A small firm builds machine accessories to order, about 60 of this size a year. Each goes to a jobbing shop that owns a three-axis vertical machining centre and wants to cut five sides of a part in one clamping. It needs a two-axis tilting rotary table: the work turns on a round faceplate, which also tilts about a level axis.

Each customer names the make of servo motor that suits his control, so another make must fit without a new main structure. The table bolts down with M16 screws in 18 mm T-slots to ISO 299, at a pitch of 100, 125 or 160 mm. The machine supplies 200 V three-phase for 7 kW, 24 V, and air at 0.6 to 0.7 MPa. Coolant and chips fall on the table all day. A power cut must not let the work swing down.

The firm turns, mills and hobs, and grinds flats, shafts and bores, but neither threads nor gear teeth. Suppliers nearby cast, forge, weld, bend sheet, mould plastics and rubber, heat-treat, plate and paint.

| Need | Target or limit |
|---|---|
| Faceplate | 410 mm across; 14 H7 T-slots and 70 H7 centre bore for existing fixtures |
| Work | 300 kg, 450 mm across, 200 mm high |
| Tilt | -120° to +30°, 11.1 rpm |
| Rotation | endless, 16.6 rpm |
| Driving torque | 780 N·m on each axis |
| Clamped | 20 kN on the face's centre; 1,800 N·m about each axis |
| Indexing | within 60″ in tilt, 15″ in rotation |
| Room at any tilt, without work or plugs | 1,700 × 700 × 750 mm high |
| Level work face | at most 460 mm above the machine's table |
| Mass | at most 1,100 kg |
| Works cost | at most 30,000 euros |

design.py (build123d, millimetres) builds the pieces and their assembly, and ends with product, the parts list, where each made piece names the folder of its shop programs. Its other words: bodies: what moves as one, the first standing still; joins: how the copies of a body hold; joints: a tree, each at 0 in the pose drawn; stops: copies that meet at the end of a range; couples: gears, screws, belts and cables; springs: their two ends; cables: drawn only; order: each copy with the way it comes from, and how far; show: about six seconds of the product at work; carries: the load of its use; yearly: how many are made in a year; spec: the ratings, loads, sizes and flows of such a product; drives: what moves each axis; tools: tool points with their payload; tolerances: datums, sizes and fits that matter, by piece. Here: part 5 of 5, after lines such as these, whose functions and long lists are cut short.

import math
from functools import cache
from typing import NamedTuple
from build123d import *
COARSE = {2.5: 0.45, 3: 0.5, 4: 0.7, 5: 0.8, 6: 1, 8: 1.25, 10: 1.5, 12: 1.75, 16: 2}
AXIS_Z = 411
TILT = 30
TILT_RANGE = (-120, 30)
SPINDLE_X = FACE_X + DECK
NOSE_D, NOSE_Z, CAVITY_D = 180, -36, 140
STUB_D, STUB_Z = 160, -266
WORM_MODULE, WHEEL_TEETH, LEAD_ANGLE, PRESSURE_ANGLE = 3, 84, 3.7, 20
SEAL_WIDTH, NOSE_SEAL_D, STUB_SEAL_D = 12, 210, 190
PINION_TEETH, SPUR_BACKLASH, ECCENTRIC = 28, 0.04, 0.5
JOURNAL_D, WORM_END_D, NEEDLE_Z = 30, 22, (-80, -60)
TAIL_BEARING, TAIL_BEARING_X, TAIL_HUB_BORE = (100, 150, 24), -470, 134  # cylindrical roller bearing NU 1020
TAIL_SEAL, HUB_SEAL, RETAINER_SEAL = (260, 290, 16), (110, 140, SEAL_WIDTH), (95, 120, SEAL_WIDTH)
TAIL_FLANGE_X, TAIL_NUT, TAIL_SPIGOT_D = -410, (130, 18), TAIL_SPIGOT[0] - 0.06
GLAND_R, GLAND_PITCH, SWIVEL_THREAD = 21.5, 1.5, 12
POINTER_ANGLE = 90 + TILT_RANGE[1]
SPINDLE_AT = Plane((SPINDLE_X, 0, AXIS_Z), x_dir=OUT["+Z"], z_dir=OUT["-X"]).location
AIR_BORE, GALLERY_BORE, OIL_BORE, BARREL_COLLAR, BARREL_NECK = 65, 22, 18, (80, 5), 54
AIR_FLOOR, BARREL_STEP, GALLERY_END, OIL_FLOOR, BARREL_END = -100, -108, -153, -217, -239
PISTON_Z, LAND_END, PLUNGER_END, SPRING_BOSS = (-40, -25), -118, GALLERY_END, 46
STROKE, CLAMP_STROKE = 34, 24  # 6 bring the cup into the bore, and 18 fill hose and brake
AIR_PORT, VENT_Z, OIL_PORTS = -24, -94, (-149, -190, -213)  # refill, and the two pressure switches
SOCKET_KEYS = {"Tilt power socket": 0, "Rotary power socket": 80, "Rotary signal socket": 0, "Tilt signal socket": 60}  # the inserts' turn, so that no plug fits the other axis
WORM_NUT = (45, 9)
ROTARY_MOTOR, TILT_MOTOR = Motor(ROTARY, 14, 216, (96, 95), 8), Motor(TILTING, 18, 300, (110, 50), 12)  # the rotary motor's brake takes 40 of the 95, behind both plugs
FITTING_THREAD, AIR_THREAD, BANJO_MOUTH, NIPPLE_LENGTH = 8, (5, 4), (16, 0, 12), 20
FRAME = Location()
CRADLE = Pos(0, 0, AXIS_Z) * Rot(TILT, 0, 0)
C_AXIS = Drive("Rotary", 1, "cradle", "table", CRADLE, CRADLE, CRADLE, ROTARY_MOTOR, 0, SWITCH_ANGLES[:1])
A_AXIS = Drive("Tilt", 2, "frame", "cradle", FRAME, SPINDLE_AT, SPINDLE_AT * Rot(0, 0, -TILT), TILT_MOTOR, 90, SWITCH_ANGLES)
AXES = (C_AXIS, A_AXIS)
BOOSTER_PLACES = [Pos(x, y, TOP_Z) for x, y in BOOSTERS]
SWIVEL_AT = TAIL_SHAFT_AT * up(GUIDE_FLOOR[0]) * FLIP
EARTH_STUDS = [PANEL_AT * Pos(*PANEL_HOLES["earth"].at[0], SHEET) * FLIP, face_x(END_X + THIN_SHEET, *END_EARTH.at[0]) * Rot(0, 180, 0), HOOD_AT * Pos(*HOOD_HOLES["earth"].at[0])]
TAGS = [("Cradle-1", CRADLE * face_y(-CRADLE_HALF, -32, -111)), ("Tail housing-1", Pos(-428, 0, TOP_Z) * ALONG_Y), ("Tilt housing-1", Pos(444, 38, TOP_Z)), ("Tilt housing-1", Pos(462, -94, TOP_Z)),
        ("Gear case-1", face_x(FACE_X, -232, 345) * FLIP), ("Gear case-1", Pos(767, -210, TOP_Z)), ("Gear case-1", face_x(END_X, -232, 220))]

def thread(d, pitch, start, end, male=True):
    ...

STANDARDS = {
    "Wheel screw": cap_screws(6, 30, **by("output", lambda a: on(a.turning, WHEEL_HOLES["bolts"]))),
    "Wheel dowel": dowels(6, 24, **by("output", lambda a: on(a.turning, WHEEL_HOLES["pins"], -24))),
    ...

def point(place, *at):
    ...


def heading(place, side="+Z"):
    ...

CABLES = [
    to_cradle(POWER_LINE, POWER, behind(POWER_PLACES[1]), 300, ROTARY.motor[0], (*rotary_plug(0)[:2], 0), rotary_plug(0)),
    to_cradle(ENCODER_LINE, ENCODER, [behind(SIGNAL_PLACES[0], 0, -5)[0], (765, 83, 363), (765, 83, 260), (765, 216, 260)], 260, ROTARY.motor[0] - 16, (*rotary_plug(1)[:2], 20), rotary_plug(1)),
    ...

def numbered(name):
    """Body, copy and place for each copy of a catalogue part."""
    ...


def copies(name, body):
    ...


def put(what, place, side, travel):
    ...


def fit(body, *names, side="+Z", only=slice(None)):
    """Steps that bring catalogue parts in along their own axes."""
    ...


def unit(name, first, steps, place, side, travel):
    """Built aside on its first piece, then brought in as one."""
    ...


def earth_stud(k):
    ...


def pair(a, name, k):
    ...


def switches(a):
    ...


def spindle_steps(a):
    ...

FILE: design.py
def train_steps(a, motor_path):
    n, front = a.copy, a.cartridge()
    bearings = [[pair(a, "Idler bearing inner ring", k), pair(a, "Idler bearing outer ring", k)] for k in (0, 1)]
    return [
        *unit(a.body("servo"), [f"{a.name} motor-1", f"{a.name} rotor-1"], [
            *fit(a.host, f"{a.name} pilot O-ring"), put(f"{a.name} motor plate-1", front, "+Z", 80), *fit(a.host, f"{a.name} motor screw", "Plate O-ring"),
            put(f"{a.name} pinion-1", front, "+Z", 80), *fit(a.body("motor"), f"{a.name} pinion washer", f"{a.name} pinion screw")], front, "-Z", 0)[:1],
        {"put": ["@" + a.body("servo")], "path": motor_path},
        *fit(a.host, "Plate screw seal", f"{a.name} plate screw"),
        *unit(a.body("idler set"), f"{a.name} idler-1", [put(bearings[0], front, "-Z", 20), *fit(a.host, "Idler spacer"), put(bearings[1], front, "+Z", 30),
                                                         put(f"Idler stud-{n}", front, "+Z", 50), *fit(a.host, "Idler washer")], front, "+Z", 80),
        *fit(a.host, "Idler screw"),
        put(f"{a.name} gear-1", front, "+Z", 80), *fit(a.body("worm"), "Gear washer", "Gear screw")]


def booster_steps(a):
    n = a.copy
    return [put(f"Booster barrel-{n}", FRAME, "+Z", 260), put(f"Booster spring-{n}", FRAME, "+Z", 120),
            *unit(a.body("piston"), f"Booster piston-{n}", fit(a.body("clamp"), "Piston cup", "Head guide ring", "Gallery cup", "Land guide ring", "Plunger cup", side="-Z"), FRAME, "+Z", 175)]


GLAND_NAMES = ("Small gland", "Encoder gland", "Power gland")
ORDER = [
    {"put": ["Base-1"]},
    put("Tilt housing-1", FRAME, "+Z", 60), *fit("frame", "Housing washer", "Housing screw", "Housing dowel"),
    *spindle_steps(A_AXIS), *fit("frame", "Brake banjo"),
    *unit("flange", "Tilt flange-1", [put("V-ring-2", FRAME, "+X", 15)], FRAME, "-X", 40), *fit("cradle", "Nose screw", "Cheek dowel"),
    *unit("cradle unit", "Cradle-1", [
        *spindle_steps(C_AXIS), *fit("cradle", "Brake banjo", "Bath vent"), *train_steps(C_AXIS, [[520 * c for c in heading(CRADLE, "+Y")]]),
        put("Gear gasket-1", CRADLE, "-Y", 20), put("Gear cover-1", CRADLE, "-Y", 20), *fit("cradle", "Gear cover screw"),
        *unit("oil cap", "Oil cap-1", fit("cradle", "Oil cap O-ring", "Sight glass"), CRADLE, "-Y", 30), *fit("cradle", "Oil cap screw", "Drain plug", "Oil plug", "Lock plug", "Small plug", "Large plug"),
        put("Tail shaft-1", FRAME, "-X", 30), *fit("cradle", "Tail shaft screw"),
        *unit("pan", "Floor cover-1", [put("Pan-1", CRADLE, "-Z", 20)], CRADLE, "-Z", 50), *fit("cradle", "Floor cover screw")], FRAME, "+Z", 0)[:1],
    {"put": ["@cradle unit"], "path": [[-9, 0, 0], [0, 0, 520]]}, *fit("cradle", "Cheek screw"),
    put("Tail spacer-1", FRAME, "-X", 130),
    *unit("tail unit", "Tail housing-1", [put("Hub seal-1", FRAME, "+X", 45), put("Tail seal-1", FRAME, "+X", 25), *fit("frame", "Grease nipple", only=slice(1))], FRAME, "-X", 150),
    put(["Tail bearing inner ring-1", "Tail bearing outer ring-1"], FRAME, "-X", 70), put("Tail nut-1", FRAME, "-X", 45),
    *unit("retainer", "Tail retainer-1", [put("Retainer seal-1", FRAME, "-X", 20)], FRAME, "-X", 45),
    *fit("frame", "Retainer screw", "Tail washer", "Tail screw", "Tail dowel"),
    *unit("guide", "Cable guide-1", [put(["Swivel body-1", "Swivel stem-1"], FRAME, "-X", 150), *fit("cradle", *GLAND_NAMES)], FRAME, "-X", 165), *fit("cradle", "Guide screw"),
    *unit("door", "Gland plate-1", fit("frame", *GLAND_NAMES), FRAME, "-X", 40), *fit("frame", "Gland plate screw"),
    *unit("plate", "Faceplate-1", [put("V-ring-1", CRADLE, "-Z", 15)], CRADLE, "+Z", 220), *fit("table", "Nose screw", "Faceplate plug"), put("Centre bush-1", CRADLE, "+Z", 70), *fit("table", "Bush screw"),
    put("Rotary pointer-1", CRADLE, "-Y", 50), put("Tilt pointer-1", SPINDLE_AT * Rot(0, 0, 90 - POINTER_ANGLE), "+X", 50), *fit("cradle", "Pointer screw"), *fit("frame", "Pointer screw", "Small plug", "Large plug", "Case dowel"),
    *unit("case", "Gear case-1", fit("frame", "Case O-ring"), FRAME, "-Y", 100), *fit("frame", "Case screw seal", "Case screw", "Sight glass", "Oil plug", "Breather", "Bath vent"),
    *fit("frame", "Grease nipple", only=slice(1, None)), *fit("frame", "Earth washer", "Earth lug", only=slice(len(EARTH_STUDS), None)), *fit("frame", "Earth screw"),
    *unit("hood floor", "Hood floor-1", fit("frame", "Hood floor nut"), FRAME, "+X", 260), *fit("frame", "Sill screw"),
    *train_steps(A_AXIS, [[0, 75, 0], [0, 0, 420]]),
    *booster_steps(C_AXIS), *booster_steps(A_AXIS), *fit("frame", "Collar O-ring"), put(["Booster cap-1", "Booster cap-2"], FRAME, "+Z", 20),
    {"put": copies("Booster outlet", "frame"), "path": [[0, 0, -FITTING_THREAD - 1], [0, 110, 0]]}, *fit("frame", "Booster screw", "Top plug", "Air banjo", "Refill banjo", "Pressure switch", "Oil cup"),
    put(["Solenoid valve-1", "Solenoid valve-2", "Terminal strip-1"], FRAME, "-Y", 70), *fit("frame", "Valve screw", "Strip screw", "Air plug"),
    put("Case gasket-1", FRAME, "-Y", 20), put(["Upper cover-1", "Lower cover-1"], FRAME, "-Y", 20), *fit("frame", "Front cover screw"),
    put(["Data plate-1", "Data plate-2", "Serial plate-1"], FRAME, "-Y", 20), put("Name plate-1", FRAME, "+Z", 20), *fit("frame", "Data plate screw", "Name plate screw"),
    put("Service cover-1", FRAME, "+Y", 20), *fit("frame", "Service cover screw"),
    *unit("hood", "Hood-1", [put("Hood back-1", FRAME, "+Y", 20), put("Hood front-1", FRAME, "-Y", 20), *fit("frame", "Hood nut"), *earth_stud(2), put("Hood gasket-1", FRAME, "-Y", 20)], FRAME, "+X", 280),
    *fit("frame", "Hood front screw", "Hood screw", "Hood floor screw"),
    *unit("guard", "Guard-1", [*fit("frame", "Guard nut"), put("End cover-1", FRAME, "-X", 20), *earth_stud(1)], FRAME, "+X", 20), *fit("frame", "End cover screw"),
    *unit("panel", "Socket panel-1", [*earth_stud(0), put([f"{name}-1" for name in SOCKET_KEYS], FRAME, "+X", 25), *fit("frame", "Socket screw", "Air inlet", "Inlet nut")], FRAME, "+X", 25),
    *fit("frame", "Panel screw"),
    put("Top cover-1", CRADLE, "+Z", 100), *unit("back cover", "Back cover-1", [put("Motor box-1", CRADLE, "+Y", 20)], CRADLE, "+Y", 60), *fit("cradle", "Top cover screw", "Back cover screw"),
    put("Drum-1", FRAME, "-X", 20), *fit("frame", "Drum screw"),
    put(["Tail riser cover-1", "Drive riser cover-1"], FRAME, "-Y", 20), put(["Tail riser cover-2", "Drive riser cover-2", "Duct cover-1"], FRAME, "+Y", 20), put("Hatch cover-1", FRAME, "+X", 20),
    *fit("frame", "Riser cover screw", "Duct cover screw", "Hatch screw"),
    *[put(f"Tag-{k}", at, "+Z", 20) for k, (casting, at) in enumerate(TAGS, 1)]]

BODIES = {
    "frame": ["Base-1"],
    "cradle": ["Cradle-1", "Tilt flange-1", "Tail shaft-1", "Tail bearing inner ring-1", "Tail nut-1", "Gear gasket-1", "Gear cover-1", "Top cover-1", "Back cover-1", "Motor box-1", "Floor cover-1", "Pan-1",
               "Oil cap-1", "Rotary pointer-1", "Cable guide-1", "Swivel body-1", "Tag-1"],
    "table": ["Faceplate-1", "Centre bush-1"],
    "swivel": ["Swivel stem-1"]}
JOINS = [["Hood back-1", "Hood-1", "weld"], ["Hood front-1", "Hood-1", "weld"], ["Guard-1", "End cover-1", "weld"], ["Motor box-1", "Back cover-1", "weld"], ["Pan-1", "Floor cover-1", "weld"],
         ["Tail seal-1", "Tail housing-1", "press"], ["Hub seal-1", "Tail housing-1", "press"], ["Retainer seal-1", "Tail retainer-1", "press"],
         *[[pin, "Base-1", "press"] for name in ("Housing dowel", "Tail dowel") for pin in copies(name, "frame")],
         *[[pin, "Tilt flange-1", "press"] for pin in copies("Cheek dowel", "cradle")], *[[pin, "Tilt housing-1", "press"] for pin in copies("Case dowel", "frame")],
         ["V-ring-1", "Faceplate-1", "press"], ["V-ring-2", "Tilt flange-1", "press"], ["Air plug-1", "Solenoid valve-1", "press"],
         *[[stud, f"{sheet}-1", "press"] for stud, sheet in zip(copies("Earth stud", "frame"), ("Socket panel", "End cover", "Hood"))],
         *[[f"Tag-{k}", casting, "glue"] for k, (casting, at) in enumerate(TAGS, 1)],
         *[[nut, f"{sheet}-1", "press"] for sheet in ("Hood", "Hood floor", "Guard") for nut in copies(f"{sheet} nut", "frame")]]
JOINTS = [{"name": "tilt", "type": "hinge", "on": "frame", "moves": "cradle", "at": [SPINDLE_X, 0, AXIS_Z], "axis": [1, 0, 0], "range": [end - TILT for end in TILT_RANGE]},
          {"name": "rotary", "type": "hinge", "on": "cradle", "moves": "table", "at": [0, 0, AXIS_Z], "axis": heading(CRADLE)},
          {"name": "swivel", "type": "hinge", "on": "cradle", "moves": "swivel", "at": list(SWIVEL_AT.position), "axis": [1, 0, 0], "slack": True}]
COUPLES, STOPS, SPRINGS = [], [], []
for a, casting, hand in ((C_AXIS, "Cradle-1", -1), (A_AXIS, "Tilt housing-1", 1)):
    n, booster = a.copy, BOOSTER_PLACES[a.copy - 1]
    BODIES[a.output] += [f"{name}-{n}" for name in ("Spindle", "Worm wheel", "Main bearing inner ring", "Dog", "V-ring")]
    BODIES[a.host] += [*[f"{name}-{n}" for name in ("Main bearing outer ring", "Bearing cap", "Nose seal", "Brake ring", "Brake sleeve", "Stub seal", "Needle bearing", "Cartridge", "Idler stud")], *switches(a),
                       *[pair(a, name, k) for name in ("Worm bearing cup", "Idler bearing inner ring") for k in (0, 1)], f"{a.name} motor plate-1", f"{a.name} motor-1"]
    BODIES[a.body("worm")] = [f"{a.name} worm-1", f"{a.name} gear-1", f"Worm nut-{n}", f"Key-{n}", f"Needle ring-{n}", *[pair(a, "Worm bearing cone", k) for k in (0, 1)]]
    BODIES[a.body("idler")] = [f"{a.name} idler-1", *[pair(a, "Idler bearing outer ring", k) for k in (0, 1)]]
    BODIES[a.body("motor")] = [f"{a.name} rotor-1", f"{a.name} pinion-1"]
    BODIES[a.body("clamp")] = [f"Booster piston-{n}"]
    JOINS += [[f"Nose seal-{n}", f"Bearing cap-{n}", "press"], [f"Stub seal-{n}", f"Brake sleeve-{n}", "press"], [f"Needle bearing-{n}", casting, "press"],
              [f"Needle ring-{n}", f"{a.name} worm-1", "press"], *[[pin, f"Brake ring-{n}", "press"] for pin in copies("Sleeve dowel", a.host)],
              *[[pair(a, name, k), seat, "press"] for name, seat in (("Worm bearing cup", f"Cartridge-{n}"), ("Idler bearing outer ring", f"{a.name} idler-1")) for k in (0, 1)],
              *[[pin, f"Spindle-{n}", "press"] for name in ("Wheel dowel", "Nose dowel") for pin in copies(name, a.output)]]
    JOINTS += [{"name": a.body(shaft), "type": "hinge", "on": a.host, "moves": a.body(shaft), "at": list(place.position), "axis": heading(place)}
               for shaft, place in (("worm", a.cartridge()), ("idler", a.idler()), ("motor", a.flange()))]
    JOINTS.append({"name": a.body("clamp"), "type": "slide", "on": "frame", "moves": a.body("clamp"), "at": list(booster.position), "axis": [0, 0, -1], "range": [0, STROKE], "holds_by": "load"})
    COUPLES += [{"follows": a.body("worm"), "drive": a.name.lower(), "ratio": hand * WHEEL_TEETH, "between": [f"{a.name} worm-1", f"Worm wheel-{n}"]},
                {"follows": a.body("idler"), "drive": a.body("worm"), "ratio": -a.train.gear / a.train.idler, "between": [f"{a.name} idler-1", f"{a.name} gear-1"]},
                {"follows": a.body("motor"), "drive": a.body("idler"), "ratio": -a.train.idler / PINION_TEETH, "between": [f"{a.name} pinion-1", f"{a.name} idler-1"]}]
    STOPS += [{"joint": a.body("clamp"), "at": at, "between": [f"Booster piston-{n}", f"Booster {end}-{n}"]} for at, end in ((0, "cap"), (STROKE, "barrel"))]
    SPRINGS.append({"copy": f"Booster spring-{n}", "from": ["frame", list(point(booster, 0, 0, AIR_FLOOR))], "to": [a.body("clamp"), list(point(booster, 0, 0, PISTON_Z[0]))]})
for name in STANDARDS:
    for body, copy, at in numbered(name):
        BODIES[body].append(copy)

PAINT, BLACK, BRIGHT, BLACKENED = "#b4b8c4 paint", "#16161a paint", "steel", "blackened steel"

IRON, C45, ALLOY, CASE_STEEL, BRONZE, PLATE, DC01 = "cast iron", "steel C45", "alloy steel 42CrMo4", "case-hardening steel 16MnCr5", "phosphor bronze", "mild steel S235", "steel DC01"
MADE = [
    (IRON, PAINT, ["Base", "Tail housing", "Tilt housing", "Gear case", "Cradle"]),
    (C45, BRIGHT, ["Faceplate", "Centre bush", "Tilt flange", "Tail shaft", "Bearing cap", "Brake ring", "Cartridge", "Idler stud"]),
    (C45, "nickel", ["Booster barrel", "Booster piston"]),
    (C45, BLACKENED, ["Tail retainer", "Tail spacer", "Oil cap", "Booster cap", "Rotary motor plate", "Tilt motor plate"]),
    (ALLOY, BRIGHT, ["Spindle", "Brake sleeve"]),
    ("wear steel 450 HB", BRIGHT, ["Rotary worm", "Tilt worm"]),
    (CASE_STEEL, BRIGHT, ["Rotary gear", "Tilt gear", "Rotary idler", "Tilt idler", "Rotary pinion", "Tilt pinion"]),
    (BRONZE, "bronze", ["Worm wheel"]),
    (PLATE, PAINT, ["Tail riser cover", "Drive riser cover", "Duct cover", "Upper cover", "Lower cover", "Gear cover"]),
    (PLATE, BLACKENED, ["Gland plate"]),
    (DC01, PAINT, ["Hatch cover", "Service cover", "Hood", "Hood back", "Hood front", "Hood floor", "End cover", "Guard", "Socket panel", "Top cover", "Back cover", "Motor box"]),
    (DC01, BLACK, ["Drum", "Floor cover", "Pan"]),
    (DC01, "zinc steel", ["Dog", "Rotary pointer", "Tilt pointer"]),
    ("aluminium 5052-H32", "aluminium", ["Name plate", "Data plate", "Serial plate", "Tag"]),
    ("acetal (POM)", "white plastic", ["Cable guide"]),
    ("rubber NBR", "black rubber", ["Gear gasket", "Case gasket", "Hood gasket"]),
    ("spring steel", BRIGHT, ["Booster spring"])]


def bought(name, grams, finish=BRIGHT, material="bearing steel 100Cr6", **more):
    return {"bought": name, "finish": finish, "material": material, "grams": grams, **more}


def seal(shaft, bore, width, grams):
    return bought(f"rubber-cased lip seal {shaft} x {bore} x {width} FKM", grams, "black rubber", "rubber FKM")


def servo(axis, name, m, case, shaft):
    return {f"{axis} motor": bought(name, case, "black paint", "aluminium A380"),
            f"{axis} rotor": bought(name, shaft, material=C45, threads=thread(m.end_screw, COARSE[m.end_screw], m.shaft_end, m.shaft_end - 24, False))}


MAIN_BEARING, WORM_BEARING, TAIL_ROLLERS = "axial-radial roller bearing YRT 180, 180 x 280 x 43", "taper roller bearing 32006, 30 x 55 x 17", "cylindrical roller bearing NU 1020, 100 x 150 x 24"
SWIVEL = "bulkhead swivel M12 x 1.5 for 6 mm hose, 25 MPa"
PAYLOAD, THRUST, OIL_BAR = 300, 20000, (64, 77)  # oil from air at 0.6 and at 0.7 MPa
# At 780 the flanks of two teeth bear 365 MPa along their lines, where the bronze takes 425. By DIN 3996 the roots have 58 MPa of shear at 1200, and 68 when worn, against 92.
# With spur gears, bearings and seals a drive is 36 % efficient from rest, 41 % at a cutting feed and 57 % at full speed.
# At a feed the rotary motor's 18 N m give 885 and the tilt motor's 22 could give 1350. From rest 21 A and 18 A give 1200 or a little more; the limits fall with speed, to keep that peak.
WHEEL_TORQUE, PEAK_TORQUE = 780, 1200

product = {
    "name": "Two-axis tilting rotary table, 410 mm",
    "yearly": 60,
    "pieces": {
        **{name: {"folder": name.lower().replace(" ", "_"), "material": material, "finish": finish} for material, finish, names in MADE for name in names},
        **{name: standard.bought for name, standard in STANDARDS.items()},
        **servo("Rotary", "AC servo motor 200 V 3 kW, 18 N m, 130 flange, with shaft oil seal, thermal protector, 24 V 12 N m brake and absolute encoder", ROTARY_MOTOR, 13500, 3500),
        **servo("Tilt", "AC servo motor 200 V 4 kW, 22 N m, 174 flange, with shaft oil seal, thermal protector, 24 V brake and absolute encoder", TILT_MOTOR, 26000, 7500),
        "Main bearing inner ring": bought(MAIN_BEARING, 4700), "Main bearing outer ring": bought(MAIN_BEARING, 3000),
        "Worm bearing cone": bought(WORM_BEARING, 110), "Worm bearing cup": bought(WORM_BEARING, 60),
        "Tail bearing inner ring": bought(TAIL_ROLLERS, 400), "Tail bearing outer ring": bought(TAIL_ROLLERS, 1050),
        "Idler bearing inner ring": {"bought": "BEARING 6003"}, "Idler bearing outer ring": {"bought": "BEARING 6003"},
        "Needle bearing": bought("needle roller bearing NK 30/20, 30 x 40 x 20", 65),
        "Needle ring": bought("needle bearing inner ring IR 25 x 30 x 30, clearance C4", 50),
        "Swivel body": bought(SWIVEL, 40, "zinc steel", C45, threads=thread(SWIVEL_THREAD, GLAND_PITCH, 0, -10)), "Swivel stem": bought(SWIVEL, 20, "zinc steel", C45),
        "V-ring": bought("V-ring seal VL 220 FKM", 30, "black rubber", "rubber FKM"),
        "Worm nut": bought("self-locking nut KMK 6, M30 x 1.5", 50, material=C45, threads=thread(JOURNAL_D, 1.5, 0, WORM_NUT[1], False)),
        "Tail nut": bought("self-locking nut KMK 20, M100 x 2", 700, material=C45, threads=thread(TAIL_BEARING[0], 2, 0, TAIL_NUT[1], False)),
        "Key": bought("DIN 6885 A parallel key 6 x 6 x 18", 5, material=C45),
        "Nose seal": seal(NOSE_D, NOSE_SEAL_D, SEAL_WIDTH, 150), "Stub seal": seal(STUB_D, STUB_SEAL_D, SEAL_WIDTH, 135), "Tail seal": seal(*TAIL_SEAL, 260),
        "Hub seal": seal(*HUB_SEAL, 95), "Retainer seal": seal(*RETAINER_SEAL, 70),
        "Proximity switch": bought("inductive proximity switch 30 x 18 x 10, 24 V, 5 mm range", 20, "yellow plastic", "PBT-GF30"),
        "Solenoid valve": bought("3/2 solenoid air valve 24 V 3 W, with silencer", 140, "aluminium", "aluminium A380"),
        "Terminal strip": bought("terminal strip, 12 two-tier blocks on a rail, 24 V", 160, "grey plastic", "PA6"),
        **{name: bought(f"MS 3102 box socket 24-10, 7 contacts, 250 V 46 A, keyed at {key} degrees", 70, "#5a5f46 paint", "aluminium A380") for name, key in SOCKET_KEYS.items() if "power" in name},
        **{name: bought(f"MS 3112 box socket 16-26, 26 contacts, 24 V 7.5 A, keyed at {key} degrees", 30, "#5a5f46 paint", "aluminium A380") for name, key in SOCKET_KEYS.items() if "signal" in name}},
    "bodies": BODIES,
    "joins": JOINS,
    "joints": JOINTS,
    "couples": COUPLES,
    "stops": STOPS,
    "springs": SPRINGS,
    "cables": CABLES,
    "order": ORDER,
    "tolerances": {"together": [["Brake sleeve", "Brake ring"], ["Worm wheel", "Spindle"], ["Tilt housing", "Base"], ["Tail housing", "Base"]]},
    "drives": [{"joint": "tilt", "by": ["Tilt motor-1", "Tilt rotor-1"], "rated": WHEEL_TORQUE, "peak": PEAK_TORQUE, "speed": 66.6, "brake": True},
               {"joint": "rotary", "by": ["Rotary motor-1", "Rotary rotor-1"], "rated": WHEEL_TORQUE, "peak": PEAK_TORQUE, "speed": 99.6, "brake": True}],
    "tools": [{"on": "Faceplate-1", "at": [0, 0, AXIS_Z], "payload_kg": PAYLOAD}],
    "carries": [{"on": ["Faceplate-1"], "newtons": round(9.81 * PAYLOAD)}],
    "show": [{"move": {"tilt": -30, "rotary": 60}, "seconds": 0.9},
             {"move": {"tilt clamp": CLAMP_STROKE, "rotary clamp": CLAMP_STROKE}, "seconds": 0.3},
             {"move": {"tilt clamp": 0, "rotary clamp": 0}, "seconds": 0.3},
             {"move": {"tilt": -120, "rotary": 180}, "seconds": 1.8},
             {"move": {"rotary": 240}, "seconds": 0.8},
             {"move": {"tilt": 0, "rotary": 360}, "seconds": 2.2}],
    "spec": {"grams": 989000, "volts": 200, "watts": 7000,
             "loads": [{"on": "Faceplate-1", "newtons": THRUST, "way": heading(CRADLE, "-Z"), "at": [0, 0, AXIS_Z]},
                       *[{"joint": a.name.lower(), "newton_metres": WHEEL_TORQUE} for a in AXES],
                       *[{"in": f"{name}-{a.copy}", "bar": OIL_BAR[1]} for name in ("Booster barrel", "Brake ring") for a in AXES]],
             "flows": [{"of": "oil", "bar": OIL_BAR[0], "in": list(point(place, 0, GALLERY_BORE / 2 + 2, OIL_PORTS[0])), "out": list(point(place, 0, 0, BARREL_END + 13)), "bore": 2,
                        "open": {a.body("clamp"): 0}, "shut": {a.body("clamp"): CLAMP_STROKE}} for a, place in zip((C_AXIS, A_AXIS), BOOSTER_PLACES)]},
}
